We build small inspection ROVs for survey crews, fish farms and university labs. Their users now ask to pick things up, so we want an electric two-jaw grabber arm that bolts under the vehicle.

1. Volume is 1,000 a year. We are a turning and milling shop. Our mills have three axes, and two people assemble with bench tools.
2. Each jaw tip must press with 69 N (7 kgf) anywhere in its travel. The grip must stay on when power is cut.
3. The tips must open at least 150 mm. A full stroke in free water may take 4 s at most.
4. A 6 mm rope must not slip out past the closed tips. The arm must tow a hooked load with 118 N.
5. It must also bear 69 N up or down at the tips, or 69 N sideways at the head.
6. It works in sea water to 100 m (10 bar, IP68) and is rinsed after each dive.
7. It hangs from two fore-and-aft rails, 7 mm round and 52 mm apart, with four M3 threads on 52 x 48 mm. The hull between them has a 65 mm radius and dips 4.5 mm below the rails' centres. The arm's nose must point 10 degrees up from the rails, into the camera's view.
8. With the jaws shut it may measure 550 mm along its own length, 70 mm wide and 70 mm high, without the cable plug. It may weigh 750 g in air.
9. Supply is 24 V from six lithium cells (25.2 V when full), with 40 W at most at 24 V. The vehicle's lead has four ways: two for power and an RS-485 pair.
10. Crews must be able to swap the gripping head for other tools on deck, by hand, without disturbing a seal.

---

**Fourteen newton-metres out of a thin tube**

I start from the grip. To open 150 mm the jaws must be long, so I put the tips 101 mm from their pivots. Then 69 N at a tip needs 69 x 0.101 = 7.0 N m per jaw, or 14 N m for both. A planetary gearmotor 24 mm across gives 1.8 N m at 1.3 A. If I sent that to the head as rotation, I would need another 8:1 of gearing in sea water. So I turn it into a straight pull inside the dry housing and let only a sliding rod pass the seal.

The screw is Tr8 x 1.5. At a friction of 0.16 the pull is 1.8 N m / (3.625 mm x tan(3.8 + 9.4 degrees)) = 2.1 kN. The lead angle of 3.8 degrees is well below the friction angle, so the screw holds the grip with no brake and no current.

A pin on each jaw in a cross slot on the rod would be the simplest link. For the same 8.4 mm stroke and 59 degree swing its crank is 8.5 mm, and at the ends of travel the lever shrinks to 8.5 x cos 29.5 = 7.4 mm. That would leave about 65 N at the tips. A rack between two toothed jaws keeps its 8.125 mm lever throughout. Half the pull on that lever is 8.6 N m. After the losses in bearings, seals, mesh and pivots I rate each jaw at 7.2 N m, which is 71 N at the tip.

The 59 degrees open the tips to about 176 mm. That is more than asked, and I hold every unit to at least 170 mm. The stroke takes 5.6 turns, so 3.0 s at 110 rpm.

Next, where the motor goes. Beside the screw, motor and nut would fill a 46 mm bore. With the wall and clamp lugs that makes about 73 mm of width, over the limit. In line, everything fits a 33.5 mm tube, and the length stays near 500 mm.

**Thrust, and who carries it**

The gearhead should see no thrust. The screw runs through a wall in a bulkhead at mid-length, with an 8 x 16 x 5 thrust bearing on each side, a collar in front and a lock nut behind. A slotted coupling drives the screw's tang and floats along it. The controller limits the motor to 1.6 A at most, set against a load cell, and I design the rod and rack for a pull of 2.4 kN.

The bronze nut slides between the walls of a forked guide, which stops it turning. It pulls an aluminium drive tube, which pulls a short ground rod of 316. The rod's smallest thread, M6, carries 2,400 / 20.1 = 119 MPa. Opening ends when the nut meets the guide, and closing ends when the jaws' heels meet.

One long tube would need fewer seals, but the bearings and lock nut would then sit deep inside it. I use two tubes, 160 and 180 mm long, which slide onto the finished bulkhead from either end.

**Ten bar outside**

The tubes are 6061-T6, turned and anodised. The wall is 1.25 mm, and 1.15 mm at the seal seats, where 1 MPa x 16.75 / 1.15 gives 15 MPa. A long tube of this section buckles at about 90 bar. Each of the four spigots carries two O-rings of 1.5 mm cord in a 1.2 mm gap, a 20% squeeze. The radial screws stand on the wet side of the rings in blind holes. The tube's mouth there is bored to 31.9 mm, so the rings pass the screw holes uncompressed before a cone leads them into the 31.2 mm seat.

The rod passes a wiper, a plastic bush and two O-rings with a back-up ring between them. Sea pressure pushes it inward with about 50 N, which helps the grip.

**A head that lifts off its rack**

For the swap on deck, the split must lie outside the seals. The front cap ends in a dovetail tongue with upright flanks, and the rack's gaps also run straight up and down. The head block is slotted below, so head and jaws lift off together. The price is that only a 2 mm bridge over the rack joins the block's halves, while the teeth push them apart. Two M5 thumbscrews therefore pass through the block's ears into the tongue and tie the halves together. Both must be seated before the jaws are driven.

Block and jaws are milled from 7075-T6, the block for its thin bridge and the jaws for their teeth. A flank carries 7,200 / (8.125 x cos 25) = 980 N. With even contact on a 7.5 mm face that is up to 870 MPa of pressure, and 7075 starts to yield near 900. The rack is 420 stainless at 48 HRC. Its teeth are thinned and the aluminium ones thickened by the same amount. Each jaw has three working teeth for three gaps, so a jaw that is one tooth out will not go on.

For the rope, one tip is a blade and the other a fork, and they cross. With the jaws shut, the crests of the bites leave a gap up to 7.4 mm wide, closed at both ends.

**Hanging it from the rails**

The clamp sits on the rear tube, 428 mm behind the shut tips' holes, so 69 N there makes 29.5 N m. The bracket has a saddle, four legs and a frame set at 10 degrees and hollowed for the hull. From solid it would be mostly chips and many settings, so bracket and strap are investment cast in A356, then only drilled and tapped. Four M3 screws at 0.45 N m give about 750 N each. At a friction of 0.15 that holds 2 x 3,000 x 0.15 = 900 N along the tube.

**Board and wires**

The board lies behind the motor on a moulded carrier fixed to the rear cap. It finds the grip and both ends from the motor current, so there are no other sensors. Four wires run from the connector, for power and RS-485, and two to the motor, and none moves with the jaws. The motor lead has slack, so it is plugged in before the cap is pushed home.

**Building it**

Screw and bearings go into the bulkhead first, then the nut with its tube and rod, the guide and the gearmotor. The tubes follow, then the front cap over the rod, the rack, and the rear cap with its board. After a leak test the head is lowered on with rod and jaws fully open. A head change follows the same rule.

**Against the list**

- Volume and shop: the work suits the shop, but the hours for 1,000 a year have yet to be added up. Most metal pieces are turned or milled in three axes. The castings, the moulding, the board, the rack's hardening, the rod's grinding and the coatings come from outside.
- Grip of 69 N: 71 N on paper, but that 3% hangs on a guessed friction of 0.16 in the screw, so it isn't shown. The 1.6 A limit would give 8.6 N m, or 85 N. To be tested; a dry screw falls short.
- Holding without power: met.
- Opening: met, 176 mm. Stroke: met, 3.0 s free.
- Rope and 118 N tow: the rope is enclosed and the clamp holds 900 N. A smooth bar held by friction alone will slip first. To be tested.
- 69 N up, down or sideways: the mount holds, with about 90 MPa in the bracket's legs for the side load, where A356-T6 yields at about 165, and the clamp screws still preloaded: 29.5 N m / 26 mm = 1,135 N, against 1,500 N in each pair. The head's pivots and dovetail see up to 69 N x 125 mm = 8.6 N m and are to be tested.
- 100 m: strength met; sealing to be tested under pressure.
- Rails, hull and 10 degrees: the angle and the 52 x 48 mm of the holes are met. Paint alone would make a 7 mm groove too narrow for a 7 mm rail. I allow 0.15 mm for the groove's cast width, 0.3 mm for an error of as much in the 52 mm between the grooves, and 2 x 0.06 mm for paint. That makes 0.57 mm, so the grooves are 7.6 mm wide. The hollow needs 0.3 mm for casting and 0.06 mm for paint, and lies 0.5 mm outside the hull. The frame is 7.6 mm thick, which leaves the bridges 1.6 mm. The grooves keep only 0.03 mm for the rails' own errors, which we must ask of the buyer, so the fit is open, and is to be tested on the first castings.
- Size: met, about 500 x 63 x 64 mm.
- Mass: I budgeted 585 g, and the pieces add up to about 670 g. Under 750 g, to be weighed.
- Power: at the 1.6 A limit, 1.6 A x 24 V + 0.4 W for the board = 39 W. That leaves about 3% for error in the limit. The board's error must be worked out, and the limit lowered if it is larger. On a full battery it touches 41 W while gripping hard.
- Head change: no seal is disturbed, but the rod must first be run out under power. Fingers then work beside jaws that could still close with 8.6 N m, or 290 N at 30 mm from a pivot, so the controller has a head-change command, which runs the rod out and then bars the motor until the 24 V has been off and on again. The crew cuts the 24 V before touching the thumbscrews and switches it on only with both seated; the screw keeps the rod out meanwhile. The thumbscrews' 10 mm heads are smooth, so turning them with wet fingers is to be tested, and if they slip they must be knurled; they also take a 4 mm key.

The weak spots are my own trades. The teeth have no reserve: as the block flexes, I estimate that a flank's upper edge passes 900 MPa even at the rated grip and beds in. At 1.6 A, even contact alone gives 870 x √(8.6 / 7.2) = 950 MPa. Before release the jaws need a wider toothed face or steel sectors. There is no overload clutch, so a pivot pin may bend if one jaw alone takes the full drive; the pins need a stronger steel. The motor bridge cannot stand a long stall and relies on the controller's cut-off; it should have a thermal shutdown of its own. Stainless screws sit in anodised aluminium without an anode, so the rinse is not optional. If a long salt-water soak shows that it isn't enough, an anode must be added.

design.py (build123d, millimetres) builds the pieces and their assembly, and ends with product, the parts list, where each made piece names the folder of its shop programs. Its other words: bodies: what moves as one, the first standing still; joins: how the copies of a body hold; joints: a tree, each at 0 in the pose drawn; flexible: thin and springy; stops: copies that meet at the end of a range; couples: gears, screws, belts and cables; cables: drawn only; order: each copy with the way it comes from, and how far; show: about six seconds of the product at work; stands: false if it is held, hung or bolted down; mounted: what a wall, door or bench holds; part_of: the larger machine; in_place: wound, tied or threaded where it sits; carries: the load of its use; yearly: how many are made in a year; spec: the ratings, loads, sizes and flows of such a product; drives: what moves each axis; tools: tool points with their payload. Part 1 of 2:

FILE: design.py
"""Electric two-jaw grabber for a small ROV: gearmotor, lead screw, push rod, double rack and two geared jaws on a quick-change head."""
from math import acos, cos, degrees, hypot, pi, radians, sin, sqrt, tan

from build123d import *


# Stations (_Y) run rearward along the tube from the front cap's face. Round pieces are built along z, which points rearward.

# Screws: diameter, pitch, tap drill, clearance hole
M2_5 = (2.5, 0.45, 2.05, 2.7)
M3 = (3, 0.5, 2.5, 3.4)
M4 = (4, 0.7, 3.3, 4.5)
M5 = (5, 0.8, 4.2, 5.3)
M6 = (6, 1, 5, 6.6)
M6_FINE = (6, 0.75, 5.25, 6.2)
M10_FINE = (10, 1, 9, 10.2)
M12_FINE = (12, 1, 11, 12.2)
DRILL_POINT = 118
CARBIDE_POINT = 140
LEAD_IN = 0.3
FIT = 0.05  # comes off a pilot's diameter
COATED_FIT = 0.1  # the same in an anodised seat, where the coat takes up to half of it
PRESS = 0.04  # a bought bush or pin is so much over its seat

# Pressure housing
TUBE_D = 33.5
TUBE_BORE = 31
FRONT_TUBE_L = 160
REAR_TUBE_L = 180
TUBE_EDGE = 0.15
SEAT_D = 31.2  # H8
SEAT_L = 20
SEAT_LEAD = 1  # 20 degrees from the mouth down to the seat
MOUTH_D = 31.9  # wider than the O-rings, so that they pass the screw holes unsqueezed
MOUTH_L = 9.2
ROW = 7  # from a tube's end to its screws
ROW_SCREWS = 4
SPOT_D = 5.5
SPOT_R = 16.55
SPIGOT_D = SEAT_D - COATED_FIT
SPIGOT_L = 18.5
SPIGOT_LEAD = 0.5
SPIGOT_STEP = (MOUTH_D - COATED_FIT, 8.8)  # backs the tube's mouth under the screws
ROW_SCREW_L = 4
ROW_TAP_L = 4.1  # leaves the bulkhead 2 mm of wall under each hole
O_RING = (28.5, 1.5)
GROOVE_D = 28.8
GROOVE_W = 2
GROOVES = (12, 15.5)  # middles, from the spigot's shoulder
RECESS_D = 26
RECESS_FLOOR = 10  # from the spigot's shoulder
CAP_FLANGE = 2
CAP_EDGE = 1.5
MID_FLANGE = 1  # flush between the two tubes
BULKHEAD_Y = CAP_FLANGE + FRONT_TUBE_L  # its front shoulder
REAR_TUBE_Y = BULKHEAD_Y + MID_FLANGE
REAR_CAP_Y = REAR_TUBE_Y + REAR_TUBE_L  # its shoulder

# Dovetail between front cap and head
DOVETAIL_L = 10.5
DOVETAIL_ROOT = 11.1  # half its width at the cap's face
DOVETAIL_ANGLE = 14
DOVETAIL_WIDEST = 5  # from the face; beyond it the tongue tapers
DOVETAIL_NOSE = 10.7  # half its width at the front
DOVETAIL_PLAY = 0.08  # on the flanks, before anodising; the thumbscrews draw it shut, and the pocket's floor bears on the tongue's nose
TONGUE_BORE = 11  # the rack draws back into it
DOVETAIL_CORNER = 2.1  # left by the cutter
DOVETAIL_MOUTH = 1.5

# Head block
BLOCK_W = 37
BLOCK_T = 15
BLOCK_REAR_Y = -0.5
BLOCK_FRONT_Y = -30
BLOCK_CORNER = 0.6
JAW_SLOT = 8.6
JAW_SLOT_Y = -15.4  # its floor stops loose jaws where they fit the rack, run fully out
TOOTH_ROOM = (28, 8, 0.4)  # in that floor, for the last teeth of the shut jaws
CHANNEL_W = 12.5  # open below, so that the head lifts off the rack
CHANNEL_TOP = 5.5  # the bridge above it joins the block's two halves
PIVOT_X = 11.6
PIVOT_Y = -24.5
PIVOT_D = 6
PIVOT_PIN_D = PIVOT_D - 0.05  # goes through anodised bores
PIVOT_HEAD = (8, 4.5)
PIVOT_PROUD = 2.5
PIVOT_EDGE = 1
CLIP = (4, 9, 0.7)  # DIN 6799: groove, outside, thickness
CLIP_GROOVE_W = 0.8
THUMB_Y = -6
THUMB_HEAD = (10, 8)
THUMB_L = 12.7  # through the block's ear and threaded in the tongue, which so ties the block's halves together against the spread of the teeth
THUMB_POINT = 0.5  # the chamfer on its end
THUMB_SINK = 6  # at the mouth of its thread
THUMB_RING = (5, 1)  # its drag keeps the screw from shaking loose
THUMB_RECESS = (7.6, 0.8)
THUMB_THREAD_L = THUMB_L - 1.5 * M5[1]
THUMB_SOCKET = (4, 3)

# Jaws, drawn shut: x runs forward from the pivot, y outward
JAW_T = 7.5
JAW_OPEN = 54
JAW_RANGE = 59  # 175 mm between the tips, so that no unit opens less than 170
BACK_R = 150
BACK_CENTRE = (27, -135)
BACK_ENDS = (4.2, 101.3)
BACK_BLEND = 20
HUB_R = 8.75
HUB_TOP = 125  # where the back leaves the hub, degrees
HUB_REAR = 145  # from here a straight runs to the last tooth
HUB_IDLE = -70  # the idle tooth, ahead of the rack's nose
HUB_FRONT = -36
THROAT = (9.8, -4.2)
THROAT_R = 2.1
HEEL = (13.5, 19.3)  # the flats that meet when the jaws are shut
BITE_CENTRE = (45, -176.4)
BITE_R = 168.5
BITE_ENDS = (19.8, 99.8)
NOTCHES = 18
NOTCH_PITCH = 4.33
NOTCH_FIRST = 24.5
NOTCH_DEPTH = 1.9  # to the sharp corner of the vee
NOTCH_R = 1.1
TIP_CORNERS = ((105.6, -13), (104, -18))
TIP_BLENDS = (8, 6, 2.5)
TIP_HOLE_X = 100.5
TIP_HOLE_D = 5.5
RIB = 3.2
WINDOW_BACK = (6, 85)  # where the window's long sides would end without their blends
WINDOW_BITE = (16, 71)
WINDOW_BITE_R = 173.4
WINDOW_ROOT = (6, 3)
WINDOW_BLENDS = (4.5, 1.6, 10, 9, 4.5)
STEP_LINE = ((70, -8.9), (91.5, -0.9))  # beyond it the tips cross
STEP_RETURN = (86, 5.5)
STEP_CORNER = 2
BLADE_T = 2.6
BLADE_RAMP = (-14.6, -17.8)  # leads the blade into the fork
BLADE_NOSE = 0.8
FORK_GAP = 3.2
FORK_FLARE = (-15.2, 30)  # where its mouth begins to widen, and the angle
JAW_BUSH = (8, 4)  # outside, and length with the flange
JAW_FLANGE = (12, 1)
FLANGE_SEAT = (12.1, 0.55)  # leaves the jaw 0.15 of end play once all is anodised

# Rack and sectors
MODULE = 1.25
SECTOR_TEETH = 13  # of a whole wheel
PRESSURE_ANGLE = 25
SHIFT = 0.5  # of the profile: flatter flanks, which meet the round rack where it is as high as the jaw is thick
BACKLASH = 0.08  # off each of the two
TOOTH_BIAS = 0.2  # added to the aluminium teeth and taken off the steel ones
TEETH = 3  # on a jaw, and as many gaps in the rack: a jaw that is a tooth out does not go on
FIRST_TOOTH = -100  # degrees
TOOTH_ANGLE = 360 / SECTOR_TEETH
TOOTH_PITCH = pi * MODULE
PITCH_R = MODULE * SECTOR_TEETH / 2
TIP_R = PITCH_R + (1 + SHIFT) * MODULE
FORM_R = 7.85  # the involute ends here, in a full round root
NOSE_ROOM = (0.9, 6.6, 1.7)  # for the rack's nose: ahead of the pivot, floor, width
IDLE_GAP = (-60, 0.5)  # degrees, and how much deeper it lies than the working gaps
RACK_D = 10.4
RACK_L = 24
RACK_DATUM_X = PIVOT_X - PITCH_R - SHIFT * MODULE
RACK_TIP_X = 3.8
RACK_FLAT = (15.5, 3)  # where the flats over the teeth end, and the cutter that leaves them
RACK_BEVEL = (3.8, 30)  # above and below the jaws the gaps widen, to lead the teeth in
RACK_NOSE = 1.5
RACK_NOSE_R = 2.5
RACK_FIRST_GAP = RACK_NOSE + PITCH_R * radians(-90 - FIRST_TOOTH)
RACK_SOCKET = (1, 8.5, 11.2)  # depths of its plain mouth, its M6 x 0.75 and its drilled hole
STROKE = PITCH_R * radians(JAW_RANGE)
ROD_OUT = PITCH_R * radians(JAW_OPEN)
RACK_Y = PIVOT_Y - RACK_NOSE - ROD_OUT

# Push rod and its gland
ROD_D = 8
ROD_L = 60
ROD_PLAY = 0.03
ROD_LEAD = (0.45, 1.2)  # 20 degrees, for the seals, which clear the stud ahead of it
ROD_DOG = (5, 3.5)
ROD_SLOT = (2.1, 3)
ROD_SHOULDERS = (11.2, 45)  # from its tip: M6 x 0.75 before the first, M6 behind the second
ROD_IN_RACK = 10.8
ROD_Y = RACK_Y + RACK_L - ROD_IN_RACK
CROSS_PIN = (2, 10)  # lies in the rod's slot and only keeps the rack square; the thread carries the pull
CROSS_PIN_Z = 14.3  # from the rack's nose
JAM_NUT = (10, 3)  # M6
WIPER = (13, 3)
WIPER_Y = 0.5
WIPER_GROOVE_W = 2.8
ROD_BUSH = (10, 6)
ROD_BUSH_Y = 4.5
ROD_PASSAGE = 8.6
ROD_SEAL = (8, 2)
GLAND_D = 11.3
GLAND_W = 2.6  # for each O-ring
BACKUP_W = 1.3
GLAND_Y = ROD_BUSH_Y + ROD_BUSH[1]
COVER = (24, 1.5)
COVER_NOSE = 1
COVER_HUB = (11, 3)
COVER_BORE = 8.2
COVER_PCD = 18
COVER_TAP_L = 4.3
COVER_Y = GLAND_Y + 2 * GLAND_W + BACKUP_W + COVER_NOSE

# Lead screw, nut, drive tube and guide
SCREW_D = 8  # Tr8 x 1.5 to ISO 2904
SCREW_LEAD = 1.5  # self-locking
SCREW_CORE = SCREW_D - SCREW_LEAD
SCREW_CREST = 0.15  # clearance over the crests of screw and nut
SCREW_Y = 126.5  # its tip
SCREW_RELIEF = (6, 2.5)
COLLAR = (15, 2.5)
JOURNAL_D = 7.98
THRUST = (8, 16, 5)  # F8-16M
THRUST_POCKET = 16.4
SCREW_BUSH = (10, 8)
GUIDE_FLOOR = 13  # from the bulkhead's front shoulder
SHOULDER_Y = 157.5  # front face of the wall between the thrust bearings
LOCK_WASHER = (8.4, 16, 1.6)
LOCK_NUT = (13, 6.8)  # M8 x 1
LOCK_PITCH = 1
LOCK_WASHER_Y = SHOULDER_Y + SCREW_BUSH[1] + THRUST[2]
COLLAR_Y = SHOULDER_Y - THRUST[2] - COLLAR[1]
TANG_Y = 180
TANG = (6.6, 4, 5)  # diameter, thickness, length
NUT_L = 12  # tapped right through
NUT_HEAD = (22, 16, 4)  # diameter, across flats, length
NUT_NECK = NUT_L - NUT_HEAD[2]  # M12 x 1, screwed into the drive tube
NUT_RUN_OUT = 1.5 * M12_FINE[1]
DRIVE_TUBE = (13.5, 106)
DRIVE_END = 10  # solid, and tapped for the rod
DRIVE_SOCKET = (15, 12)
DRIVE_THREAD = (2, 10)  # depths of its plain mouth and its M12 x 1
DRIVE_VENT = (3, 16)  # also takes a tommy bar: diameter, and from the front
GUIDE_L = 16.5
GUIDE_WALL = 3.1  # stops the nut with the jaws open; shut, the nut stays 1 mm off the bulkhead
GUIDE_SLOT = NUT_HEAD[1] + 0.1
GUIDE_BORE = 15.5
GUIDE_SCREW_R = 10.5
GUIDE_ANGLE = 45  # its screws lie between those of the tube
GUIDE_TAP_L = 4.5
VENT_D = 2.5  # joins the air of the two tubes
VENT_ANGLE = 135
GUIDE_Y = BULKHEAD_Y - GUIDE_FLOOR - GUIDE_L
NUT_Y = GUIDE_Y + GUIDE_WALL + STROKE - ROD_OUT - NUT_NECK
DRIVE_TUBE_Y = NUT_Y + NUT_NECK - DRIVE_TUBE[1]

# Gearmotor, its plate and the coupling
GEARBOX = (24, 36.2)
MOTOR_L = 42
GEAR_RATIO = 100
GEAR_TORQUE = 1.8  # N m
GEAR_RPM = 110  # running free
MOTOR_BOSS = (14, 1.5)
MOTOR_SHAFT = (6, 5.5, 11.5)  # diameter, over the flat, length
MOTOR_PCD = 19
MOTOR_TAP_L = 4
TERMINAL_X = 8
TERMINAL_L = 4
MOTOR_Y = 198  # the gearbox's face
PLATE = (25, 5)
SLEEVE = (27.6, 24)  # outside, inside
COUPLING = (13, 15.8)
COUPLING_Y = TANG_Y + 0.5
COUPLING_SLOT = (TANG[1] + 0.06, 5)
COUPLING_BORE_L = 9.8
SET_SCREW_Z = 10

# Connector, carrier and board
CONNECTOR_D = 11
CONNECTOR_L = 24.5
CONNECTOR_HEX = (16, 4)
CONNECTOR_THREAD_L = 8
CONNECTOR_PIN = 1.7  # each of the four stands this far off both centre lines
CONNECTOR_TAIL = 2.5
FACE_RING = (10, 1.5)
FACE_GROOVE = (13.8, 1.15)
CAP_WALL = 8
CAP_BORE = 13
CARRIER_Y = REAR_CAP_Y - RECESS_FLOOR
CARRIER_SCREW = (8.2, 4)  # x and height
CARRIER_TAP_L = 4
CARRIER_WALL = 1.6
CARRIER_RIB = 1.2
CARRIER_L = 49
CARRIER_HALF = 10.7
CARRIER_FLOOR = -7  # its underside
CARRIER_TOP = 7
CARRIER_NOTCH = (9, -4)  # for the leads, below the connector's tails however it is turned
CARRIER_BOSS = (4.4, 1.7)
DRAFT = 1
BOARD = (24, 48, 1.6)
BOARD_Y = CARRIER_Y - 2.5 - BOARD[1] / 2
BOARD_Z = -3  # its underside
BOARD_HOLES = ((-8.2, -19), (8.2, 15))
BOARD_HOLE_D = 2.4
BOARD_CORNER = 1
PH_PITCH = 2  # JST PH
PH_SOCKET = (4.5, 6)  # deep, high
PH_PLUG_TOP = 8
SUPPLY_SOCKET = (-3, 15)  # on the board
MOTOR_SOCKET = (5, -19)  # on the board
WIRE_D = 1.2  # 24 AWG
WIRE_BEND = 5
WIRE_LOOP = 25

# Bracket and strap
CLAMP_Y = 303
SADDLE_L = 37
SADDLE_R = 19
LUG_X = 29
LUG_T = 3.5
LUG_CORNER = 3
LUG_BLEND = 0.8
CLAMP_GAP = 0.5
CLAMP_SCREWS = (50, 26)
LEG_X = 18  # inner face of the legs and side of the window
LEG = (2.6, 10)  # thick and long
LEG_FOOT = 14
BLEND = 2
MOUNT_ANGLE = 10
FRAME_AT = (-4.3, 39.5)  # middle of the rails' tops, from the middle of the saddle
FRAME = (62.6, 60, 7.6)
RAIL_X = 26
RAIL_GROOVE = (7.6, 0.7)  # width, and depth of its axis; the 7 mm rail lies on its floor, with play at the sides for casting and paint
RAIL_HOLES = 48  # for M3 x 8 into the vehicle
HULL_R = 65.5  # of the hollow, which lies 0.5 outside the hull all round
HULL_DEPTH = 6
BRIDGE_W = 2.6
BRIDGE_EDGE = 1
STRAP_T = 2  # under the tube; it thickens toward the lugs
STRAP_R = 21.5
STRAP_L = 32
STRAP_LUG = 4
STRAP_BLEND = 1.5
AXIS_Z = TUBE_D / 2 + STRAP_T

UP = (Align.CENTER, Align.CENTER, Align.MIN)
DOWN = (Align.CENTER, Align.CENTER, Align.MAX)


def polar(r, angle):
    return r * cos(radians(angle)), r * sin(radians(angle))


def half_section(points):
    """The sketch of a turned piece, from its (radius, z) corners."""
    with BuildSketch(Plane.XZ) as section:
        with BuildLine():
            Polyline(*points, close=True)
        make_face()
    return section.sketch


def corner(corners, point):
    return corners.sort_by_distance((*point, 0))[0]


def tap_drill_depth(thread, depth):
    return depth + 2 * thread[1]


def tapped_hole(thread, depth):
    """A blind tapped hole that runs down from the origin."""
    d, _, core, _ = thread
    drilled = tap_drill_depth(thread, depth)
    point = core / 2 / tan(radians(DRILL_POINT / 2))
    with BuildPart() as hole:
        revolve(half_section([(0, 0), (d / 2, 0), (d / 2, -depth), (core / 2, -depth), (core / 2, -drilled), (0, -drilled - point)]), Axis.Z)
    return hole.part


def radial(r, z, count=ROW_SCREWS):
    """Places round a turned piece, each with its z pointing outward."""
    return [Rot(0, 0, 360 / count * k) * Location((r, 0, z), (0, 90, 0)) for k in range(count)]


def bolt_circle(pcd):
    return [polar(pcd / 2, 45 + 90 * k) for k in range(4)]


def spigot_outline(shoulder, way):
    """A spigot from its shoulder to its end."""
    r, end = SPIGOT_D / 2, shoulder + way * SPIGOT_L
    step_r, step = SPIGOT_STEP[0] / 2, shoulder + way * SPIGOT_STEP[1]
    return [(step_r, shoulder), (step_r, step), (r, step + way * (step_r - r)), (r, end - way * SPIGOT_LEAD), (r - SPIGOT_LEAD, end)]


def spigot_cuts(shoulder, way):
    """A spigot's two O-ring grooves and, on their wet side, its blind screw holes."""
    with BuildPart() as cuts:
        with Locations(*[(0, 0, shoulder + way * at) for at in GROOVES]):
            Cylinder(TUBE_D / 2, GROOVE_W)
            Cylinder(GROOVE_D / 2, GROOVE_W, mode=Mode.SUBTRACT)
        with Locations(*radial(SPIGOT_STEP[0] / 2, shoulder + way * ROW)):
            add(tapped_hole(M2_5, ROW_TAP_L))
    return cuts.part


def mouth(d, z, way):
    """The lead-in of a bore that opens at z and runs on along way."""
    return [(d / 2 + LEAD_IN, z), (d / 2, z + way * LEAD_IN)]


def fork_section(plane, width, top, floor):
    """Across a slot with a lead-in."""
    side = [*mouth(width, top, 1 if floor > top else -1), (width / 2, floor)]
    with BuildSketch(plane) as slot:
        with BuildLine():
            Polyline(*side, *[(-u, v) for u, v in side[::-1]], close=True)
        make_face()
    return slot.sketch


# ---- Housing

def tube_seat(end, way):
    """From a tube's end: the wide mouth with the screw holes, the cone behind them, and the O-rings' seat."""
    steps = ((MOUTH_D + 2 * TUBE_EDGE, 0), (MOUTH_D, TUBE_EDGE), (MOUTH_D, MOUTH_L), (SEAT_D, MOUTH_L + SEAT_LEAD), (SEAT_D, SEAT_L), (TUBE_BORE, SEAT_L))
    return [(d / 2, end + way * depth) for d, depth in steps]


def housing_tube(length):
    r = TUBE_D / 2
    outside = [(r - TUBE_EDGE, 0), (r, TUBE_EDGE), (r, length - TUBE_EDGE), (r - TUBE_EDGE, length)]
    with BuildPart() as tube:
        revolve(half_section(outside + tube_seat(length, -1) + tube_seat(0, 1)[::-1]), Axis.Z)
        with Locations(*radial(SPOT_R, ROW), *radial(SPOT_R, length - ROW)):
            Cylinder(SPOT_D / 2, 2, align=UP, mode=Mode.SUBTRACT)
            Cylinder(M2_5[3] / 2, 2, align=DOWN, mode=Mode.SUBTRACT)
    return tube.part


def make_front_tube():
    return housing_tube(FRONT_TUBE_L)


def make_rear_tube():
    return housing_tube(REAR_TUBE_L)


def dovetail_x(depth):
    return DOVETAIL_ROOT + depth * tan(radians(DOVETAIL_ANGLE))


def tongue_outline():
    """The tongue's right side, from the cap's face forward."""
    return [(DOVETAIL_ROOT, 0), (dovetail_x(DOVETAIL_WIDEST), -DOVETAIL_WIDEST), (DOVETAIL_NOSE, -DOVETAIL_L)]


def front_cap_bore():
    """From the rear: recess, gland, bush seat and rod passage."""
    seat = WIPER_Y + WIPER[1]
    return [*mouth(RECESS_D, CAP_FLANGE + SPIGOT_L, -1), (RECESS_D / 2, COVER_Y), (GLAND_D / 2 + LEAD_IN, COVER_Y), (GLAND_D / 2, COVER_Y - COVER_NOSE + 0.2), (GLAND_D / 2, GLAND_Y),
            *mouth(ROD_BUSH[0], GLAND_Y, -1), (ROD_BUSH[0] / 2, ROD_BUSH_Y), (ROD_PASSAGE / 2, ROD_BUSH_Y), (ROD_PASSAGE / 2, seat)]


def wiper_bore():
    """From the front: room for the rack, and the groove that keeps the wiper."""
    seat = WIPER_Y + WIPER[1]
    return [*mouth(TONGUE_BORE, -DOVETAIL_L, 1), (TONGUE_BORE / 2, seat - WIPER_GROOVE_W), (WIPER[0] / 2, seat - WIPER_GROOVE_W), (WIPER[0] / 2, seat)]


def thumb_seats():
    """The mouths of the thumbscrews' two threads, which run through to the tongue's flooded bore."""
    return radial(dovetail_x(DOVETAIL_WIDEST), THUMB_Y, 2)


def make_front_cap():
    with BuildPart() as cap:
        Cylinder(TUBE_D / 2, CAP_FLANGE, align=UP)
        fillet(cap.edges().filter_by(GeomType.CIRCLE).group_by(Axis.Z)[0], CAP_EDGE)
        revolve(half_section([(0, CAP_FLANGE), *spigot_outline(CAP_FLANGE, 1), (0, CAP_FLANGE + SPIGOT_L)]), Axis.Z)
        with BuildSketch(Plane.XZ):
            Polygon(*[(-x, z) for x, z in tongue_outline()], *tongue_outline()[::-1], align=None)
        extrude(amount=BLOCK_T / 2, both=True)
        revolve(half_section([(0, CAP_FLANGE + SPIGOT_L), *front_cap_bore(), *wiper_bore()[::-1], (0, -DOVETAIL_L)]), Axis.Z, mode=Mode.SUBTRACT)
        add(spigot_cuts(CAP_FLANGE, 1), mode=Mode.SUBTRACT)
        with Locations(*thumb_seats()):
            CounterSinkHole(M5[0] / 2, THUMB_SINK / 2, DOVETAIL_ROOT, 90)
        with Locations(*[(x, y, COVER_Y) for x, y in bolt_circle(COVER_PCD)]):
            add(tapped_hole(M2_5, COVER_TAP_L), mode=Mode.SUBTRACT)
    return cap.part


def seal_cover_outline():
    nose = (GLAND_D - COATED_FIT) / 2
    top = COVER[1] + COVER_HUB[1]
    return [(nose - 0.2, -COVER_NOSE), (nose, 0.2 - COVER_NOSE), (nose, 0), (COVER[0] / 2, 0), (COVER[0] / 2, COVER[1]), (COVER_HUB[0] / 2, COVER[1]), (COVER_HUB[0] / 2, top - LEAD_IN), (COVER_HUB[0] / 2 - LEAD_IN, top)]


def make_seal_cover():
    top = COVER[1] + COVER_HUB[1]
    with BuildPart() as cover:
        revolve(half_section([(COVER_BORE / 2, -COVER_NOSE), *seal_cover_outline(), *mouth(COVER_BORE, top, -1)]), Axis.Z)
        with Locations(*bolt_circle(COVER_PCD)):
            Hole(M2_5[3] / 2)
    return cover.part


def bulkhead_front_bore():
    shoulder = SHOULDER_Y - BULKHEAD_Y
    return [*mouth(RECESS_D, -SPIGOT_L, 1), (RECESS_D / 2, -GUIDE_FLOOR), *mouth(THRUST_POCKET, -GUIDE_FLOOR, 1), (THRUST_POCKET / 2, shoulder), *mouth(SCREW_BUSH[0], shoulder, 1), (SCREW_BUSH[0] / 2, shoulder + SCREW_BUSH[1])]


def bulkhead_rear_bore():
    end, floor = MOTOR_Y - BULKHEAD_Y, MID_FLANGE + RECESS_FLOOR
    return [*mouth(PLATE[0], end, -1), (PLATE[0] / 2, end - PLATE[1]), (SLEEVE[1] / 2, end - PLATE[1]), (SLEEVE[1] / 2, floor), *mouth(THRUST_POCKET, floor, -1), (THRUST_POCKET / 2, SHOULDER_Y + SCREW_BUSH[1] - BULKHEAD_Y)]


def bulkhead_sleeve():
    end = MOTOR_Y - BULKHEAD_Y
    return [(SLEEVE[0] / 2, MID_FLANGE + SPIGOT_L), (SLEEVE[0] / 2, end - LEAD_IN), (SLEEVE[0] / 2 - LEAD_IN, end)]


def guide_screws():
    return [polar(GUIDE_SCREW_R, GUIDE_ANGLE + half_turn) for half_turn in (0, 180)]


def make_bulkhead():
    outside = [*spigot_outline(0, -1)[::-1], (TUBE_D / 2, 0), (TUBE_D / 2, MID_FLANGE), *spigot_outline(MID_FLANGE, 1), *bulkhead_sleeve()]
    with BuildPart() as bulkhead:
        revolve(half_section(outside + bulkhead_rear_bore() + bulkhead_front_bore()[::-1]), Axis.Z)
        add(spigot_cuts(0, -1), mode=Mode.SUBTRACT)
        add(spigot_cuts(MID_FLANGE, 1), mode=Mode.SUBTRACT)
        with Locations(*radial(SLEEVE[0] / 2, MOTOR_Y - BULKHEAD_Y - PLATE[1] / 2)):
            Cylinder(M2_5[3] / 2, 2, align=DOWN, mode=Mode.SUBTRACT)
        with Locations(*[Location((x, y, -GUIDE_FLOOR), (180, 0, 0)) for x, y in guide_screws()]):
            add(tapped_hole(M2_5, GUIDE_TAP_L), mode=Mode.SUBTRACT)
        with Locations(polar(GUIDE_SCREW_R, VENT_ANGLE)):
            Hole(VENT_D / 2)
    return bulkhead.part


def rear_cap_bore():
    """From the inside: recess for the carrier, and room for the connector's leads."""
    return [*mouth(RECESS_D, -SPIGOT_L, 1), (RECESS_D / 2, -RECESS_FLOOR), *mouth(CAP_BORE, -RECESS_FLOOR, 1), (CAP_BORE / 2, CAP_FLANGE - CAP_WALL)]


def carrier_screws():
    return [(side * CARRIER_SCREW[0], -CARRIER_SCREW[1]) for side in (-1, 1)]


def make_rear_cap():
    with BuildPart() as cap:
        Cylinder(TUBE_D / 2, CAP_FLANGE, align=UP)
        fillet(cap.edges().filter_by(GeomType.CIRCLE).group_by(Axis.Z)[-1], CAP_EDGE)
        revolve(half_section([(0, 0), *spigot_outline(0, -1), *rear_cap_bore(), (0, CAP_FLANGE - CAP_WALL)]), Axis.Z)
        add(spigot_cuts(0, -1), mode=Mode.SUBTRACT)
        with Locations((0, 0, CAP_FLANGE)):
            CounterBoreHole(M10_FINE[0] / 2, FACE_GROOVE[0] / 2, FACE_GROOVE[1])  # M10 x 1 connector port
        with Locations(*[Location((x, y, -RECESS_FLOOR), (180, 0, 0)) for x, y in carrier_screws()]):
            add(tapped_hole(M2_5, CARRIER_TAP_L), mode=Mode.SUBTRACT)
    return cap.part


# ---- Drive

def pin_outline(d, start, end, edge=LEAD_IN):
    """A plain round with both ends chamfered."""
    return [(d / 2 - edge, start), (d / 2, start + edge), (d / 2, end - edge), (d / 2 - edge, end)]


def make_motor_plate():
    with BuildPart() as plate:
        revolve(half_section([*pin_outline(PLATE[0] - COATED_FIT, 0, PLATE[1], 0.2), *mouth(MOTOR_BOSS[0], PLATE[1], -1), (MOTOR_BOSS[0] / 2, 0)]), Axis.Z)
        with Locations(*bolt_circle(MOTOR_PCD)):
            Hole(M2_5[3] / 2)
        with Locations(*radial(PLATE[0] / 2, PLATE[1] / 2)):
            Cylinder(M2_5[0] / 2, PLATE[0] / 2, align=DOWN, mode=Mode.SUBTRACT)
    return plate.part


def coupling_bore():
    return [*mouth(MOTOR_SHAFT[0], COUPLING[1], -1), (MOTOR_SHAFT[0] / 2, COUPLING[1] - COUPLING_BORE_L)]


def make_coupling():
    with BuildPart() as coupling:
        revolve(half_section([(0, 0), *pin_outline(COUPLING[0], 0, COUPLING[1]), *coupling_bore(), (0, COUPLING[1] - COUPLING_BORE_L)]), Axis.Z)
        extrude(fork_section(Plane.YZ, COUPLING_SLOT[0], 0, COUPLING_SLOT[1]), amount=COUPLING[0], both=True, mode=Mode.SUBTRACT)  # the tang floats in it, so no thrust reaches the gearhead
        with Locations(*radial(0, SET_SCREW_Z, 1)):
            Cylinder(M4[0] / 2, COUPLING[0], align=UP, mode=Mode.SUBTRACT)
    return coupling.part


def lead_screw_front():
    """From the tip to the collar, without the relief."""
    collar = COLLAR_Y - SCREW_Y
    return [*pin_outline(SCREW_D, 0, collar, (SCREW_D - SCREW_RELIEF[0]) / 2)[:2], (SCREW_D / 2, collar), (COLLAR[0] / 2, collar)]


def lead_screw_rear():
    """From the collar to the tang: journal, M8 x 1 and the tang's round."""
    face, thread, tang = COLLAR_Y + COLLAR[1] - SCREW_Y, LOCK_WASHER_Y - SCREW_Y, TANG_Y - SCREW_Y
    return [(COLLAR[0] / 2, face), (JOURNAL_D / 2, face), (JOURNAL_D / 2, thread), (JOURNAL_D / 2, tang - (JOURNAL_D - TANG[0]) / 2), (TANG[0] / 2, tang), *pin_outline(TANG[0], tang, tang + TANG[2])[2:]]


def make_lead_screw():
    tang = TANG_Y - SCREW_Y
    with BuildPart() as screw:
        revolve(half_section([(0, 0), *lead_screw_front(), *lead_screw_rear(), (0, tang + TANG[2])]), Axis.Z)
        with BuildSketch(Plane.XY.offset(COLLAR_Y - SCREW_Y)):
            Circle(COLLAR[0] / 2)
            Circle(SCREW_RELIEF[0] / 2, mode=Mode.SUBTRACT)
        extrude(amount=-SCREW_RELIEF[1], mode=Mode.SUBTRACT)
        with Locations((0, TANG[1], tang), (0, -TANG[1], tang)):
            Box(SCREW_D, TANG[1], TANG[2], align=UP, mode=Mode.SUBTRACT)
    return screw.part


def drive_nut_outline():
    return [*pin_outline(M12_FINE[0], 0, NUT_NECK, 0.6)[:2], (M12_FINE[0] / 2, NUT_NECK), *pin_outline(NUT_HEAD[0], NUT_NECK, NUT_L)]


def make_drive_nut():
    with BuildPart() as nut:
        revolve(half_section([*drive_nut_outline(), *mouth(SCREW_D, NUT_L, -1), *mouth(SCREW_D, 0, 1)[::-1]]), Axis.Z)
        with Locations((NUT_HEAD[1], 0, 0), (-NUT_HEAD[1], 0, 0)):
            Box(NUT_HEAD[1], NUT_HEAD[0], NUT_L, align=UP, mode=Mode.SUBTRACT)
    return nut.part


def tapped_socket(thread, end, plain, tapped, drilled):
    """Down from the face at end: a plain mouth for the stud's run-out, the thread, and the drilled hole beyond it."""
    d, _, core, clear = thread
    return [*mouth(clear, end, -1), (clear / 2, end - plain), (d / 2, end - plain), (d / 2, end - tapped), (core / 2, end - tapped), (core / 2, end - drilled)]


def drive_tube_outline():
    (d, length), neck = DRIVE_TUBE, DRIVE_TUBE[1] - DRIVE_SOCKET[1]
    return [*pin_outline(d, 0, neck)[:2], (d / 2, neck - (DRIVE_SOCKET[0] - d) / 2), (DRIVE_SOCKET[0] / 2, neck), *pin_outline(DRIVE_SOCKET[0], neck, length)[2:]]


def drive_tube_bore():
    return tapped_socket(M12_FINE, DRIVE_TUBE[1], *DRIVE_THREAD, DRIVE_TUBE[1] - DRIVE_END)


def make_drive_tube():
    with BuildPart() as tube:
        revolve(half_section([*drive_tube_outline(), *drive_tube_bore(), (M6[0] / 2, DRIVE_END), *mouth(M6[0], 0, 1)[::-1]]), Axis.Z)
        with Locations(Location((0, 0, DRIVE_VENT[1]), (90, 0, 0))):
            Cylinder(DRIVE_VENT[0] / 2, 2 * DRIVE_TUBE[0], mode=Mode.SUBTRACT)
    return tube.part


def nut_guide_outline():
    return pin_outline(RECESS_D - COATED_FIT, 0, GUIDE_L)


def make_nut_guide():
    with BuildPart() as guide:
        revolve(half_section([*nut_guide_outline(), (GUIDE_BORE / 2, GUIDE_L), *mouth(GUIDE_BORE, 0, 1)[::-1]]), Axis.Z)
        extrude(fork_section(Plane.XZ, GUIDE_SLOT, GUIDE_L, GUIDE_WALL), amount=RECESS_D, both=True, mode=Mode.SUBTRACT)
        with PolarLocations(GUIDE_SCREW_R, 2):
            Hole(M2_5[3] / 2)
    return guide.part


def push_rod_front():
    """From the tip: dog, stud and the lead-in for the seals."""
    r, stud, (dog_d, dog_l), shoulder = (ROD_D - ROD_PLAY) / 2, M6_FINE[0] / 2, ROD_DOG, ROD_SHOULDERS[0]
    return [*pin_outline(dog_d, 0, dog_l)[:2], (dog_d / 2, dog_l), (stud, dog_l + stud - dog_d / 2), (stud, shoulder), (r - ROD_LEAD[0], shoulder), (r, shoulder + ROD_LEAD[1])]


def push_rod_rear():
    """From the end of the ground length: shoulder and stud."""
    shoulder = ROD_SHOULDERS[1]
    return [*pin_outline(ROD_D - ROD_PLAY, 0, shoulder)[2:], (M6[0] / 2, shoulder), *pin_outline(M6[0], shoulder, ROD_L, 0.6)[2:]]


def make_push_rod():
    with BuildPart() as rod:
        revolve(half_section([(0, 0), *push_rod_front(), *push_rod_rear(), (0, ROD_L)]), Axis.Z)
        extrude(fork_section(Plane.XZ, ROD_SLOT[0], 0, ROD_SLOT[1]), amount=ROD_D, both=True, mode=Mode.SUBTRACT)
    return rod.part


def rack_outline():
    return [(RACK_D / 2, 0), *pin_outline(RACK_D, 0, RACK_L)[2:]]


def rack_socket():
    return tapped_socket(M6_FINE, RACK_L, *RACK_SOCKET)


def rack_drill_point():
    return RACK_L - RACK_SOCKET[2] - M6_FINE[2] / 2 / tan(radians(CARBIDE_POINT / 2))


def rack_gap(k, top):
    """The corners (x, z) of one gap on the rack's right side, from top down to its root and up again."""
    middle, slope = RACK_FIRST_GAP + k * TOOTH_PITCH, tan(radians(PRESSURE_ANGLE))
    flank = [(x, TOOTH_PITCH / 4 + (BACKLASH + TOOTH_BIAS) / 2 + (x - RACK_DATUM_X) * slope) for x in (top, RACK_DATUM_X - 1.25 * MODULE)]
    return [*[(x, middle - w) for x, w in flank], *[(x, middle + w) for x, w in flank[::-1]]]


def rack_gap_cutter(k):
    """One gap across the rack, with the lead-in at both its ends."""
    with BuildPart() as cutter:
        with BuildSketch(Plane.XZ.offset(RACK_BEVEL[0])) as gap:
            Polygon(*rack_gap(k, RACK_D / 2), align=None)
        extrude(amount=RACK_D / 2 - RACK_BEVEL[0] + 0.2, taper=-RACK_BEVEL[1])
        extrude(gap.sketch, amount=-RACK_BEVEL[0])
        mirror(about=Plane.XZ)
    return cutter.part


def make_rack():
    end, cutter = RACK_FLAT
    with BuildPart() as rack:
        revolve(half_section([(0, 0), *rack_outline(), *rack_socket(), (0, rack_drill_point())]), Axis.Z)
        fillet(rack.edges().filter_by(GeomType.CIRCLE).sort_by(Axis.Z)[0], RACK_NOSE_R)
        with BuildSketch(Plane.XZ):
            with Locations(*[(side * (RACK_TIP_X + cutter / 2), (RACK_FIRST_GAP + end - cutter / 2) / 2) for side in (1, -1)]):
                SlotCenterToCenter(end - cutter / 2 - RACK_FIRST_GAP, cutter, rotation=90)
        extrude(amount=RACK_D, both=True, mode=Mode.SUBTRACT)
        for k in range(TEETH):
            with PolarLocations(0, 2):
                add(rack_gap_cutter(k), mode=Mode.SUBTRACT)
        with Locations(Location((0, 0, CROSS_PIN_Z), (90, 0, 0))):
            Cylinder(CROSS_PIN[0] / 2, 2 * RACK_D, mode=Mode.SUBTRACT)
    return rack.part


# ---- Head

def block_outline():
    """The head block seen from above, with its dovetail pocket."""
    lip = (dovetail_x(-BLOCK_REAR_Y) + DOVETAIL_PLAY, BLOCK_REAR_Y)
    nook = (dovetail_x(DOVETAIL_L) + DOVETAIL_PLAY, -DOVETAIL_L)
    side = [(BLOCK_W / 2, BLOCK_FRONT_Y), (BLOCK_W / 2, BLOCK_REAR_Y), lip, nook]
    with BuildSketch() as outline:
        Polygon(*side, *[(-x, y) for x, y in side[::-1]], align=None)
        for (x, y), r in zip(side, (BLOCK_CORNER, BLOCK_CORNER, DOVETAIL_MOUTH, DOVETAIL_CORNER)):
            fillet([corner(outline.vertices(), (way * x, y)) for way in (1, -1)], r)
    return outline.sketch


def thumb_places(x):
    """On the axes of the two thumbscrews, each with its z pointing outward."""
    return [Location((side * x, THUMB_Y, 0), (0, side * 90, 0)) for side in (1, -1)]


def make_head_block():
    with BuildPart() as block:
        extrude(block_outline(), amount=BLOCK_T / 2, both=True)
        with Locations((PIVOT_X, PIVOT_Y), (-PIVOT_X, PIVOT_Y)):
            Hole(PIVOT_D / 2)
        chamfer(block.edges().group_by(Axis.Z)[0] + block.edges().group_by(Axis.Z)[-1], LEAD_IN)
        extrude(fork_section(Plane.ZY, JAW_SLOT, BLOCK_FRONT_Y, JAW_SLOT_Y), amount=BLOCK_W, both=True, mode=Mode.SUBTRACT)
        with BuildSketch(Plane.XZ.offset(-JAW_SLOT_Y)):
            SlotOverall(*TOOTH_ROOM[:2])
        extrude(amount=-TOOTH_ROOM[2], mode=Mode.SUBTRACT)
        with BuildSketch(Plane.XZ.offset(DOVETAIL_L)):
            with Locations((0, CHANNEL_TOP - BLOCK_T)):
                SlotOverall(2 * BLOCK_T, CHANNEL_W, rotation=90)
        extrude(amount=BLOCK_W, mode=Mode.SUBTRACT)
        with Locations(*thumb_places(BLOCK_W / 2)):
            CounterBoreHole(M5[3] / 2, THUMB_RECESS[0] / 2, THUMB_RECESS[1], BLOCK_W / 2)
    return block.part


def on_arc(centre, r, x):
    return x, centre[1] + sqrt(r * r - (x - centre[0]) ** 2)


def sector_gap():
    """One gap between involute teeth, lying along +x, with a full round root."""
    angle = radians(PRESSURE_ANGLE)
    width = TOOTH_PITCH / 2 - 2 * SHIFT * MODULE * tan(angle) + BACKLASH - TOOTH_BIAS

    def flank(r):
        """A point of it, and its lean."""
        roll = acos(PITCH_R * cos(angle) / r)
        half = width / 2 / PITCH_R - tan(angle) + angle + tan(roll) - roll
        return polar(r, degrees(half)), half + roll

    points = [flank(FORM_R + (TIP_R + 0.1 - FORM_R) * share)[0] for share in (0, 0.2, 0.42, 0.7, 1)]
    ((x, y), lean), (tip_x, tip_y) = flank(FORM_R), points[-1]
    with BuildSketch() as gap:
        with BuildLine():
            for side in (1, -1):
                ThreePointArc(*[(u, side * v) for u, v in points[:3]])
                ThreePointArc(*[(u, side * v) for u, v in points[2:]])
            ThreePointArc((x, y), (x - y * (1 - sin(lean)) / cos(lean), 0), (x, -y))
            Polyline((tip_x, tip_y), (tip_x + 0.6, 0), (tip_x, -tip_y))
        make_face()
    return gap.sketch


def sector_gap_angles():
    """Before, between and behind the working teeth."""
    return [FIRST_TOOTH - (k - 0.5) * TOOTH_ANGLE for k in range(TEETH + 1)]


def bite_notch():
    with BuildSketch() as notch:
        Polygon((BITE_R + NOTCH_DEPTH, 0), (BITE_R - 0.2, NOTCH_DEPTH + 0.2), (BITE_R - 0.2, -NOTCH_DEPTH - 0.2), align=None)
        fillet(notch.vertices().sort_by(Axis.X)[-1], NOTCH_R)
    return notch.sketch


def jaw_blank():
    """The jaw's outline before its teeth."""
    back = [on_arc(BACK_CENTRE, BACK_R, x) for x in BACK_ENDS]
    bite = [on_arc(BITE_CENTRE, BITE_R, x) for x in BITE_ENDS]
    first, last = FIRST_TOOTH + TOOTH_ANGLE / 12, FIRST_TOOTH - (TEETH - 1 + 1 / 12) * TOOTH_ANGLE
    with BuildSketch() as blank:
        with BuildLine():
            CenterArc((0, 0), HUB_R, HUB_TOP, HUB_REAR - HUB_TOP)
            Line(polar(HUB_R, HUB_REAR), polar(TIP_R, last))
            CenterArc((0, 0), TIP_R, last, first - last)
            Line(polar(TIP_R, first), polar(HUB_R, HUB_IDLE))
            CenterArc((0, 0), HUB_R, HUB_IDLE, HUB_FRONT - HUB_IDLE)
            Polyline(polar(HUB_R, HUB_FRONT), THROAT, *[(x, -PIVOT_X) for x in HEEL], bite[0])
            RadiusArc(*bite, BITE_R)
            Polyline(bite[1], *TIP_CORNERS[::-1], back[1])
            RadiusArc(*back, BACK_R)
            Line(back[0], polar(HUB_R, HUB_TOP))
        make_face()
        for point, r in zip((back[0], THROAT, back[1], *TIP_CORNERS), (BACK_BLEND, THROAT_R, *TIP_BLENDS)):
            fillet(corner(blank.vertices(), point), r)
    return blank.sketch


def jaw_outline():
    first = degrees(acos((NOTCH_FIRST - BITE_CENTRE[0]) / BITE_R))
    with BuildSketch() as outline:
        add(jaw_blank())
        with Locations(*[Rot(0, 0, angle) for angle in sector_gap_angles()], Rot(0, 0, IDLE_GAP[0]) * Pos(-IDLE_GAP[1], 0)):
            add(sector_gap(), mode=Mode.SUBTRACT)
        with Locations((NOSE_ROOM[0], -NOSE_ROOM[1] - TIP_R / 2)):
            SlotOverall(TIP_R, NOSE_ROOM[2], rotation=90, mode=Mode.SUBTRACT)
        with Locations(*[Location(BITE_CENTRE, first - degrees(k * NOTCH_PITCH / BITE_R)) for k in range(NOTCHES)]):
            add(bite_notch(), mode=Mode.SUBTRACT)
        fillet(corner(outline.vertices(), on_arc(BITE_CENTRE, BITE_R, BITE_ENDS[0])), NOTCH_R)
    return outline.sketch


def jaw_window():
    back = [on_arc(BACK_CENTRE, BACK_R - RIB, x) for x in WINDOW_BACK]
    bite = [on_arc(BITE_CENTRE, WINDOW_BITE_R, x) for x in WINDOW_BITE]
    with BuildSketch() as window:
        with BuildLine():
            RadiusArc(*back, BACK_R - RIB)
            Line(back[1], bite[1])
            RadiusArc(*bite, WINDOW_BITE_R)
            Polyline(bite[0], WINDOW_ROOT, back[0])
        make_face()
        for point, r in zip((*back, *bite[::-1], WINDOW_ROOT), WINDOW_BLENDS):
            fillet(corner(window.vertices(), point), r)
    return window.sketch


def jaw_plate():
    with BuildPart() as jaw:
        extrude(jaw_outline(), amount=JAW_T / 2, both=True)
        extrude(jaw_window(), amount=JAW_T, both=True, mode=Mode.SUBTRACT)
        Hole(JAW_BUSH[0] / 2)
        with Locations((TIP_HOLE_X, -PIVOT_X)):
            Hole(TIP_HOLE_D / 2)  # the two line up when the jaws are shut
        with Locations((0, 0, JAW_T / 2), (0, 0, -JAW_T / 2)):
            Cylinder(FLANGE_SEAT[0] / 2, 2 * FLANGE_SEAT[1], mode=Mode.SUBTRACT)
        chamfer(jaw.edges().filter_by(GeomType.CIRCLE).filter_by(lambda edge: abs(edge.radius - JAW_BUSH[0] / 2) < 0.01 and edge.is_closed), LEAD_IN)
    return jaw.part


def on_step_line(x):
    (x0, y0), (x1, y1) = STEP_LINE
    return x, y0 + (x - x0) * (y1 - y0) / (x1 - x0)


def crossing(*edge):
    """The tip beyond the step line, where the two jaws overlap; edge is how that line ends at the jaw's back."""
    start, far = on_step_line(STEP_LINE[0][0] - 10), TIP_CORNERS[0][0] + 5
    with BuildSketch() as tip:
        Polygon(start, (start[0], -2 * PIVOT_X), (far, -2 * PIVOT_X), (far, edge[-1][1]), *edge[::-1], align=None)
        if len(edge) > 1:
            fillet(corner(tip.vertices(), edge[0]), STEP_CORNER)
    return tip.sketch


def make_fork_jaw():
    with BuildPart() as jaw:
        add(jaw_plate())
        extrude(crossing(on_step_line(TIP_HOLE_X)), amount=FORK_GAP / 2, both=True, mode=Mode.SUBTRACT)
        with BuildSketch(Plane.YZ.offset(STEP_LINE[0][0])):
            with Locations((FORK_FLARE[0] + FORK_GAP / 2 / tan(radians(FORK_FLARE[1])), 0)):
                Polygon((0, 0), polar(JAW_T, 180 - FORK_FLARE[1]), polar(JAW_T, 180 + FORK_FLARE[1]), align=None)
        extrude(amount=TIP_HOLE_X, mode=Mode.SUBTRACT)
    return jaw.part


def make_blade_jaw():
    with BuildPart() as jaw:
        add(jaw_plate())
        for way in (1, -1):
            extrude(Pos(0, 0, way * BLADE_T / 2) * crossing(STEP_LINE[1], STEP_RETURN), amount=JAW_T, dir=(0, 0, way), mode=Mode.SUBTRACT)
        with BuildSketch(Plane.YZ.offset(STEP_LINE[0][0])):
            Polygon((BLADE_RAMP[0], BLADE_T / 2), (BLADE_RAMP[1], BLADE_T / 2), (BLADE_RAMP[1], BLADE_NOSE / 2), align=None)
            mirror(about=Plane.XZ)
        extrude(amount=TIP_HOLE_X, mode=Mode.SUBTRACT)
    return jaw.part


def pivot_pin_outline():
    return [*pin_outline(PIVOT_HEAD[0], -PIVOT_HEAD[1], 0, 0.8)[:2], (PIVOT_HEAD[0] / 2, 0), (PIVOT_PIN_D / 2, 0), (PIVOT_PIN_D / 2, BLOCK_T + PIVOT_PROUD)]


def make_pivot_pin():
    with BuildPart() as pin:
        revolve(half_section([(0, -PIVOT_HEAD[1]), *pivot_pin_outline(), (0, BLOCK_T + PIVOT_PROUD)]), Axis.Z)
        fillet(pin.edges().filter_by(GeomType.CIRCLE).sort_by(Axis.Z)[-1], PIVOT_EDGE)
        with BuildSketch(Plane.XY.offset(BLOCK_T)):
            Circle(PIVOT_D)
            Circle(CLIP[0] / 2, mode=Mode.SUBTRACT)
        extrude(amount=CLIP_GROOVE_W, mode=Mode.SUBTRACT)
    return pin.part


def thumbscrew_outline():
    return [*pin_outline(M5[0], -THUMB_L, 0, THUMB_POINT)[:2], (M5[0] / 2, 0), *pin_outline(THUMB_HEAD[0], 0, THUMB_HEAD[1], 0.4)]

def make_thumbscrew():
    with BuildPart() as screw:
        revolve(half_section([(0, -THUMB_L), *thumbscrew_outline(), (0, THUMB_HEAD[1])]), Axis.Z)
        with BuildSketch(Plane.XY.offset(THUMB_HEAD[1])):
            RegularPolygon(THUMB_SOCKET[0] / 2, 6, major_radius=False)
        extrude(amount=-THUMB_SOCKET[1], mode=Mode.SUBTRACT)
        with Locations((0, 0, THUMB_HEAD[1])):
            Cylinder(THUMB_SOCKET[0] / 2, THUMB_SOCKET[1] + 1, align=DOWN, mode=Mode.SUBTRACT)  # room for the broach's chips
    return screw.part


# ---- Mount

FRAME_PLACE = Location((0, *FRAME_AT), (MOUNT_ANGLE, 0, 0))


def frame_section():
    """Across the frame: two grooved rails, hollowed between them for the vehicle's hull."""
    with BuildSketch(Plane.XZ) as section:
        Rectangle(FRAME[0], FRAME[2], align=(Align.CENTER, Align.MAX))
        with Locations((0, HULL_R - HULL_DEPTH)):
            Circle(HULL_R, mode=Mode.SUBTRACT)
        with Locations((RAIL_X, FRAME[2] - RAIL_GROOVE[1]), (-RAIL_X, FRAME[2] - RAIL_GROOVE[1])):
            SlotCenterToCenter(2 * FRAME[2], RAIL_GROOVE[0], rotation=90, mode=Mode.SUBTRACT)
    return section.sketch


def frame():
    """Rails and bridges, with the front bridge's edge rounded."""
    with BuildPart() as body:
        extrude(frame_section(), amount=FRAME[1] / 2, both=True)
        front = body.faces().sort_by(Axis.Y)[0]
        fillet(front.edges().filter_by(GeomType.CIRCLE).sort_by(SortBy.RADIUS)[-1], BRIDGE_EDGE)
    return body.part


def frame_window():
    """The opening between the bridges, as a column."""
    with BuildPart() as window:
        with BuildSketch(Plane.XY.offset(SADDLE_R + 1)):
            with Locations((0, FRAME_AT[0] + HULL_DEPTH * sin(radians(MOUNT_ANGLE)))):
                RectangleRounded(2 * LEG_X, (FRAME[1] - 2 * BRIDGE_W) * cos(radians(MOUNT_ANGLE)), BLEND)
        extrude(amount=FRAME[1])
    return window.part


def under_frame(y):
    """Height of the frame's underside."""
    return FRAME_AT[1] - FRAME[2] / cos(radians(MOUNT_ANGLE)) + (y - FRAME_AT[0]) * tan(radians(MOUNT_ANGLE))


def clamp_screws():
    return [(x * CLAMP_SCREWS[0] / 2, y * CLAMP_SCREWS[1] / 2) for x in (-1, 1) for y in (-1, 1)]


def rail_holes():
    return [FRAME_PLACE * Location((x * RAIL_X, y * RAIL_HOLES / 2, 0)) for x in (-1, 1) for y in (-1, 1)]


def bracket_casting():
    split, outer, end = CLAMP_GAP / 2, LEG_X + LEG[0], SADDLE_L / 2
    gap = end - LEG[1]
    with BuildPart() as bracket:
        with BuildSketch(Plane.XZ) as saddle:  # half ring and side walls
            Circle(SADDLE_R)
            with Locations((LEG_X + LEG[0] / 2, 0), (-LEG_X - LEG[0] / 2, 0)):
                Rectangle(LEG[0], FRAME[1], align=(Align.CENTER, Align.MIN))
            Circle(TUBE_D / 2, mode=Mode.SUBTRACT)
            with Locations((0, split)):
                Rectangle(2 * LUG_X, TUBE_D, align=(Align.CENTER, Align.MAX), mode=Mode.SUBTRACT)
            fillet([corner(saddle.vertices(), (side * LEG_X, sqrt(SADDLE_R ** 2 - LEG_X ** 2))) for side in (-1, 1)], BLEND)
        extrude(amount=end, both=True)
        with BuildSketch(Plane.YZ.offset(LEG_X), Plane.YZ.offset(-outer)) as side:  # leaves four legs
            Polygon((-gap, LEG_FOOT), (gap, LEG_FOOT), (gap, under_frame(gap)), (-gap, under_frame(-gap)), align=None)
            fillet(side.vertices().group_by(Axis.Y)[0], BLEND)
            Polygon((-LUG_X, under_frame(-LUG_X)), (LUG_X, under_frame(LUG_X)), (LUG_X, 2 * FRAME[1]), (-LUG_X, 2 * FRAME[1]), align=None)
        extrude(amount=LEG[0], dir=(1, 0, 0), mode=Mode.SUBTRACT)
        with BuildSketch(Plane.XY.offset(split)):  # lugs
            RectangleRounded(2 * LUG_X, SADDLE_L, LUG_CORNER)
            Rectangle(2 * outer, SADDLE_L, mode=Mode.SUBTRACT)
        extrude(amount=LUG_T)
        with BuildSketch(Plane.XZ.shift_origin((0, 0, split + LUG_T))):  # blends between lugs and walls
            with Locations((outer, 0), (-outer, 0)):
                Rectangle(2 * LUG_BLEND, LUG_BLEND, align=(Align.CENTER, Align.MIN))
            with Locations((outer + LUG_BLEND, LUG_BLEND), (-outer - LUG_BLEND, LUG_BLEND)):
                Circle(LUG_BLEND, mode=Mode.SUBTRACT)
        extrude(amount=end, both=True)
        with Locations(FRAME_PLACE):
            add(frame())
        add(frame_window(), mode=Mode.SUBTRACT)
    return bracket.part


def make_bracket():
    with BuildPart() as bracket:
        add(bracket_casting())
        with Locations(*clamp_screws()):
            Cylinder(M3[0] / 2, 2 * LUG_T, align=UP, mode=Mode.SUBTRACT)
        with Locations(*rail_holes()):
            Cylinder(M3[3] / 2, FRAME[2] + 1, align=DOWN, mode=Mode.SUBTRACT)
    return bracket.part


def strap_casting():
    """The clamp's lower half: a ring that is thickest where its lugs bend it."""
    split, centre = CLAMP_GAP / 2, STRAP_R - AXIS_Z
    under = split + STRAP_LUG
    with BuildPart() as strap:
        with BuildSketch(Plane.XZ) as section:
            with Locations((0, centre)):
                Circle(STRAP_R)
            with Locations((0, -split)):
                Rectangle(2 * LUG_X, STRAP_LUG, align=(Align.CENTER, Align.MAX))
                Rectangle(2 * LUG_X, 2 * STRAP_R, align=(Align.CENTER, Align.MIN), mode=Mode.SUBTRACT)
            Circle(TUBE_D / 2, mode=Mode.SUBTRACT)
            fillet([corner(section.vertices(), (side * sqrt(STRAP_R ** 2 - (centre + under) ** 2), -under)) for side in (-1, 1)], STRAP_BLEND)
        extrude(amount=STRAP_L / 2, both=True)
        tips = strap.edges().filter_by(Axis.Z).group_by(Axis.X)
        fillet(tips[0] + tips[-1], LUG_CORNER)
    return strap.part


def make_clamp_strap():
    with BuildPart() as strap:
        add(strap_casting())
        with Locations(*clamp_screws()):
            Hole(M3[3] / 2)
    return strap.part


# ---- Electrics

def board_bosses():
    """Where the board's screws stand, from the rear cap's floor."""
    return [(x, BOARD_Y + y - CARRIER_Y) for x, y in BOARD_HOLES]


def carrier_boss(high):
    top = CARRIER_BOSS[0] / 2
    foot = (top + high * tan(radians(DRAFT)), 0)
    with BuildPart() as boss:
        with BuildSketch(Plane.XZ) as section:
            Polygon((0, -CARRIER_WALL), (2 * top, -CARRIER_WALL), (2 * top, 0), foot, (top, high), (0, high), align=None)
            fillet(corner(section.vertices(), foot), CARRIER_WALL / 4)
        revolve(axis=Axis.Z)
    return boss.part


def make_board_carrier():
    slope, deck = tan(radians(DRAFT)), CARRIER_FLOOR + CARRIER_WALL
    root = (-CARRIER_WALL - (CARRIER_TOP - deck) * slope, deck)
    with BuildPart() as carrier:
        with BuildSketch(Plane.YZ) as angle:  # floor, and the foot that is screwed to the cap
            Polygon((-CARRIER_L, CARRIER_FLOOR), (0, CARRIER_FLOOR), (0, CARRIER_TOP), (-CARRIER_WALL, CARRIER_TOP), root, (-CARRIER_L, deck), align=None)
            fillet(corner(angle.vertices(), root), CARRIER_WALL / 2)
        extrude(amount=CARRIER_HALF, both=True)
        with BuildSketch(Plane.XZ.offset(CARRIER_WALL)) as ribs:  # under the board
            with Locations((0, deck)):
                Rectangle(2 * CARRIER_HALF, CARRIER_WALL, align=(Align.CENTER, Align.MAX))
            with Locations(*[(x, deck) for x, _ in board_bosses()]):
                Trapezoid(CARRIER_RIB, BOARD_Z - deck, 90 - DRAFT, align=(Align.CENTER, Align.MIN))
            fillet([corner(ribs.vertices(), (x + side * CARRIER_RIB / 2, deck)) for x, _ in board_bosses() for side in (-1, 1)], CARRIER_WALL / 4)
        extrude(amount=CARRIER_L - CARRIER_WALL)
        with Locations(*[(x, y, deck) for x, y in board_bosses()]):
            add(carrier_boss(BOARD_Z - deck))
            Hole(CARRIER_BOSS[1] / 2)
        with BuildSketch(Plane.XZ) as keep:  # drafted outline, with the notch for the leads
            with Locations((0, CARRIER_FLOOR)):
                Trapezoid(2 * CARRIER_HALF, CARRIER_TOP - CARRIER_FLOOR, 90 - DRAFT, align=(Align.CENTER, Align.MIN))
            fillet(keep.vertices().group_by(Axis.Y)[-1], BLEND)
            with Locations((0, CARRIER_TOP)):
                Trapezoid(CARRIER_NOTCH[0], CARRIER_TOP - CARRIER_NOTCH[1], 85, rotation=180, align=(Align.CENTER, Align.MIN), mode=Mode.SUBTRACT)
            fillet(keep.vertices().group_by(Axis.Y)[1], CARRIER_WALL / 2)
        extrude(amount=CARRIER_L, mode=Mode.INTERSECT)
        with Locations(*[Location((x, 0, -y), (90, 0, 0)) for x, y in carrier_screws()]):
            Cylinder(M2_5[3] / 2, 4 * CARRIER_WALL, mode=Mode.SUBTRACT)
    return carrier.part


def make_driver_board():
    with BuildPart() as board:
        with BuildSketch():
            RectangleRounded(BOARD[0], BOARD[1], BOARD_CORNER)
            with Locations(*BOARD_HOLES):
                Circle(BOARD_HOLE_D / 2, mode=Mode.SUBTRACT)
        extrude(amount=BOARD[2])
    return board.part


# ---- Bought parts

def ring(inside, outside, length):
    with BuildPart() as part:
        Cylinder(outside / 2, length, align=UP)
        Hole(inside / 2)
        chamfer(part.edges().filter_by(GeomType.CIRCLE), min(0.2, length / 8))
    return part.part


def o_ring(bore, cord):
    with BuildPart() as part:
        Torus((bore + cord) / 2, cord / 2)
    return part.part


def shank_outline(d, length):
    return [(0, -length), (0.38 * d, -length), (d / 2, 0.12 * d - length), (d / 2, 0)]


def hex_socket(across, top, depth):
    with BuildPart() as socket:
        with BuildSketch(Plane.XY.offset(top)):
            RegularPolygon(across / 2, 6, major_radius=False)
        extrude(amount=-depth)
    return socket.part


def button_screw(d, length, head, high, key):
    with BuildPart() as screw:
        with BuildSketch(Plane.XZ):
            with BuildLine():
                Polyline((0.2 * head, high), (0, high), *shank_outline(d, length), (head / 2, 0), (head / 2, 0.15 * high))
                RadiusArc((0.2 * head, high), (head / 2, 0.15 * high), head / 2)
            make_face()
        revolve(axis=Axis.Z)
        add(hex_socket(key, high, 0.7 * high), mode=Mode.SUBTRACT)
    return screw.part


def cap_screw(d, length):
    with BuildPart() as screw:
        revolve(half_section([*shank_outline(d, length), (0.9 * d, 0), (0.9 * d, 0.9 * d), (0.82 * d, d), (0, d)]), Axis.Z)
        add(hex_socket(0.8 * d, d, 0.55 * d), mode=Mode.SUBTRACT)
    return screw.part


def make_set_screw():
    with BuildPart() as screw:
        revolve(half_section([*shank_outline(M4[0], M4[0]), (0, 0)]), Axis.Z)
        add(hex_socket(2, 0, 1.5), mode=Mode.SUBTRACT)
    return screw.part


def make_board_screw():
    with BuildPart() as screw:
        revolve(half_section([(0, -6.5), (0.2, -6.5), (1.1, -4.7), (1.1, 0), (2.1, 0), (2.1, 1.1), (1.4, 1.8), (0, 1.8)]), Axis.Z)
        with Locations(Location((0, 0, 1.8)), Location((0, 0, 1.8), (0, 0, 90))):
            Box(2, 0.5, 1, align=DOWN, mode=Mode.SUBTRACT)
    return screw.part


def hexagon(across, high):
    """A hexagon with its corners turned off at both ends."""
    with BuildPart() as part:
        with BuildSketch():
            RegularPolygon(across / 2, 6, major_radius=False)
        extrude(amount=high)
        revolve(half_section([(0, 0), (across / 2 - 0.1, 0), (0.6 * across, 0.9), (0.6 * across, high - 0.9), (across / 2 - 0.1, high), (0, high)]), Axis.Z, mode=Mode.INTERSECT)
    return part.part


def make_lock_nut():
    with BuildPart() as nut:
        add(hexagon(*LOCK_NUT))
        Hole(SCREW_D / 2)
    return nut.part
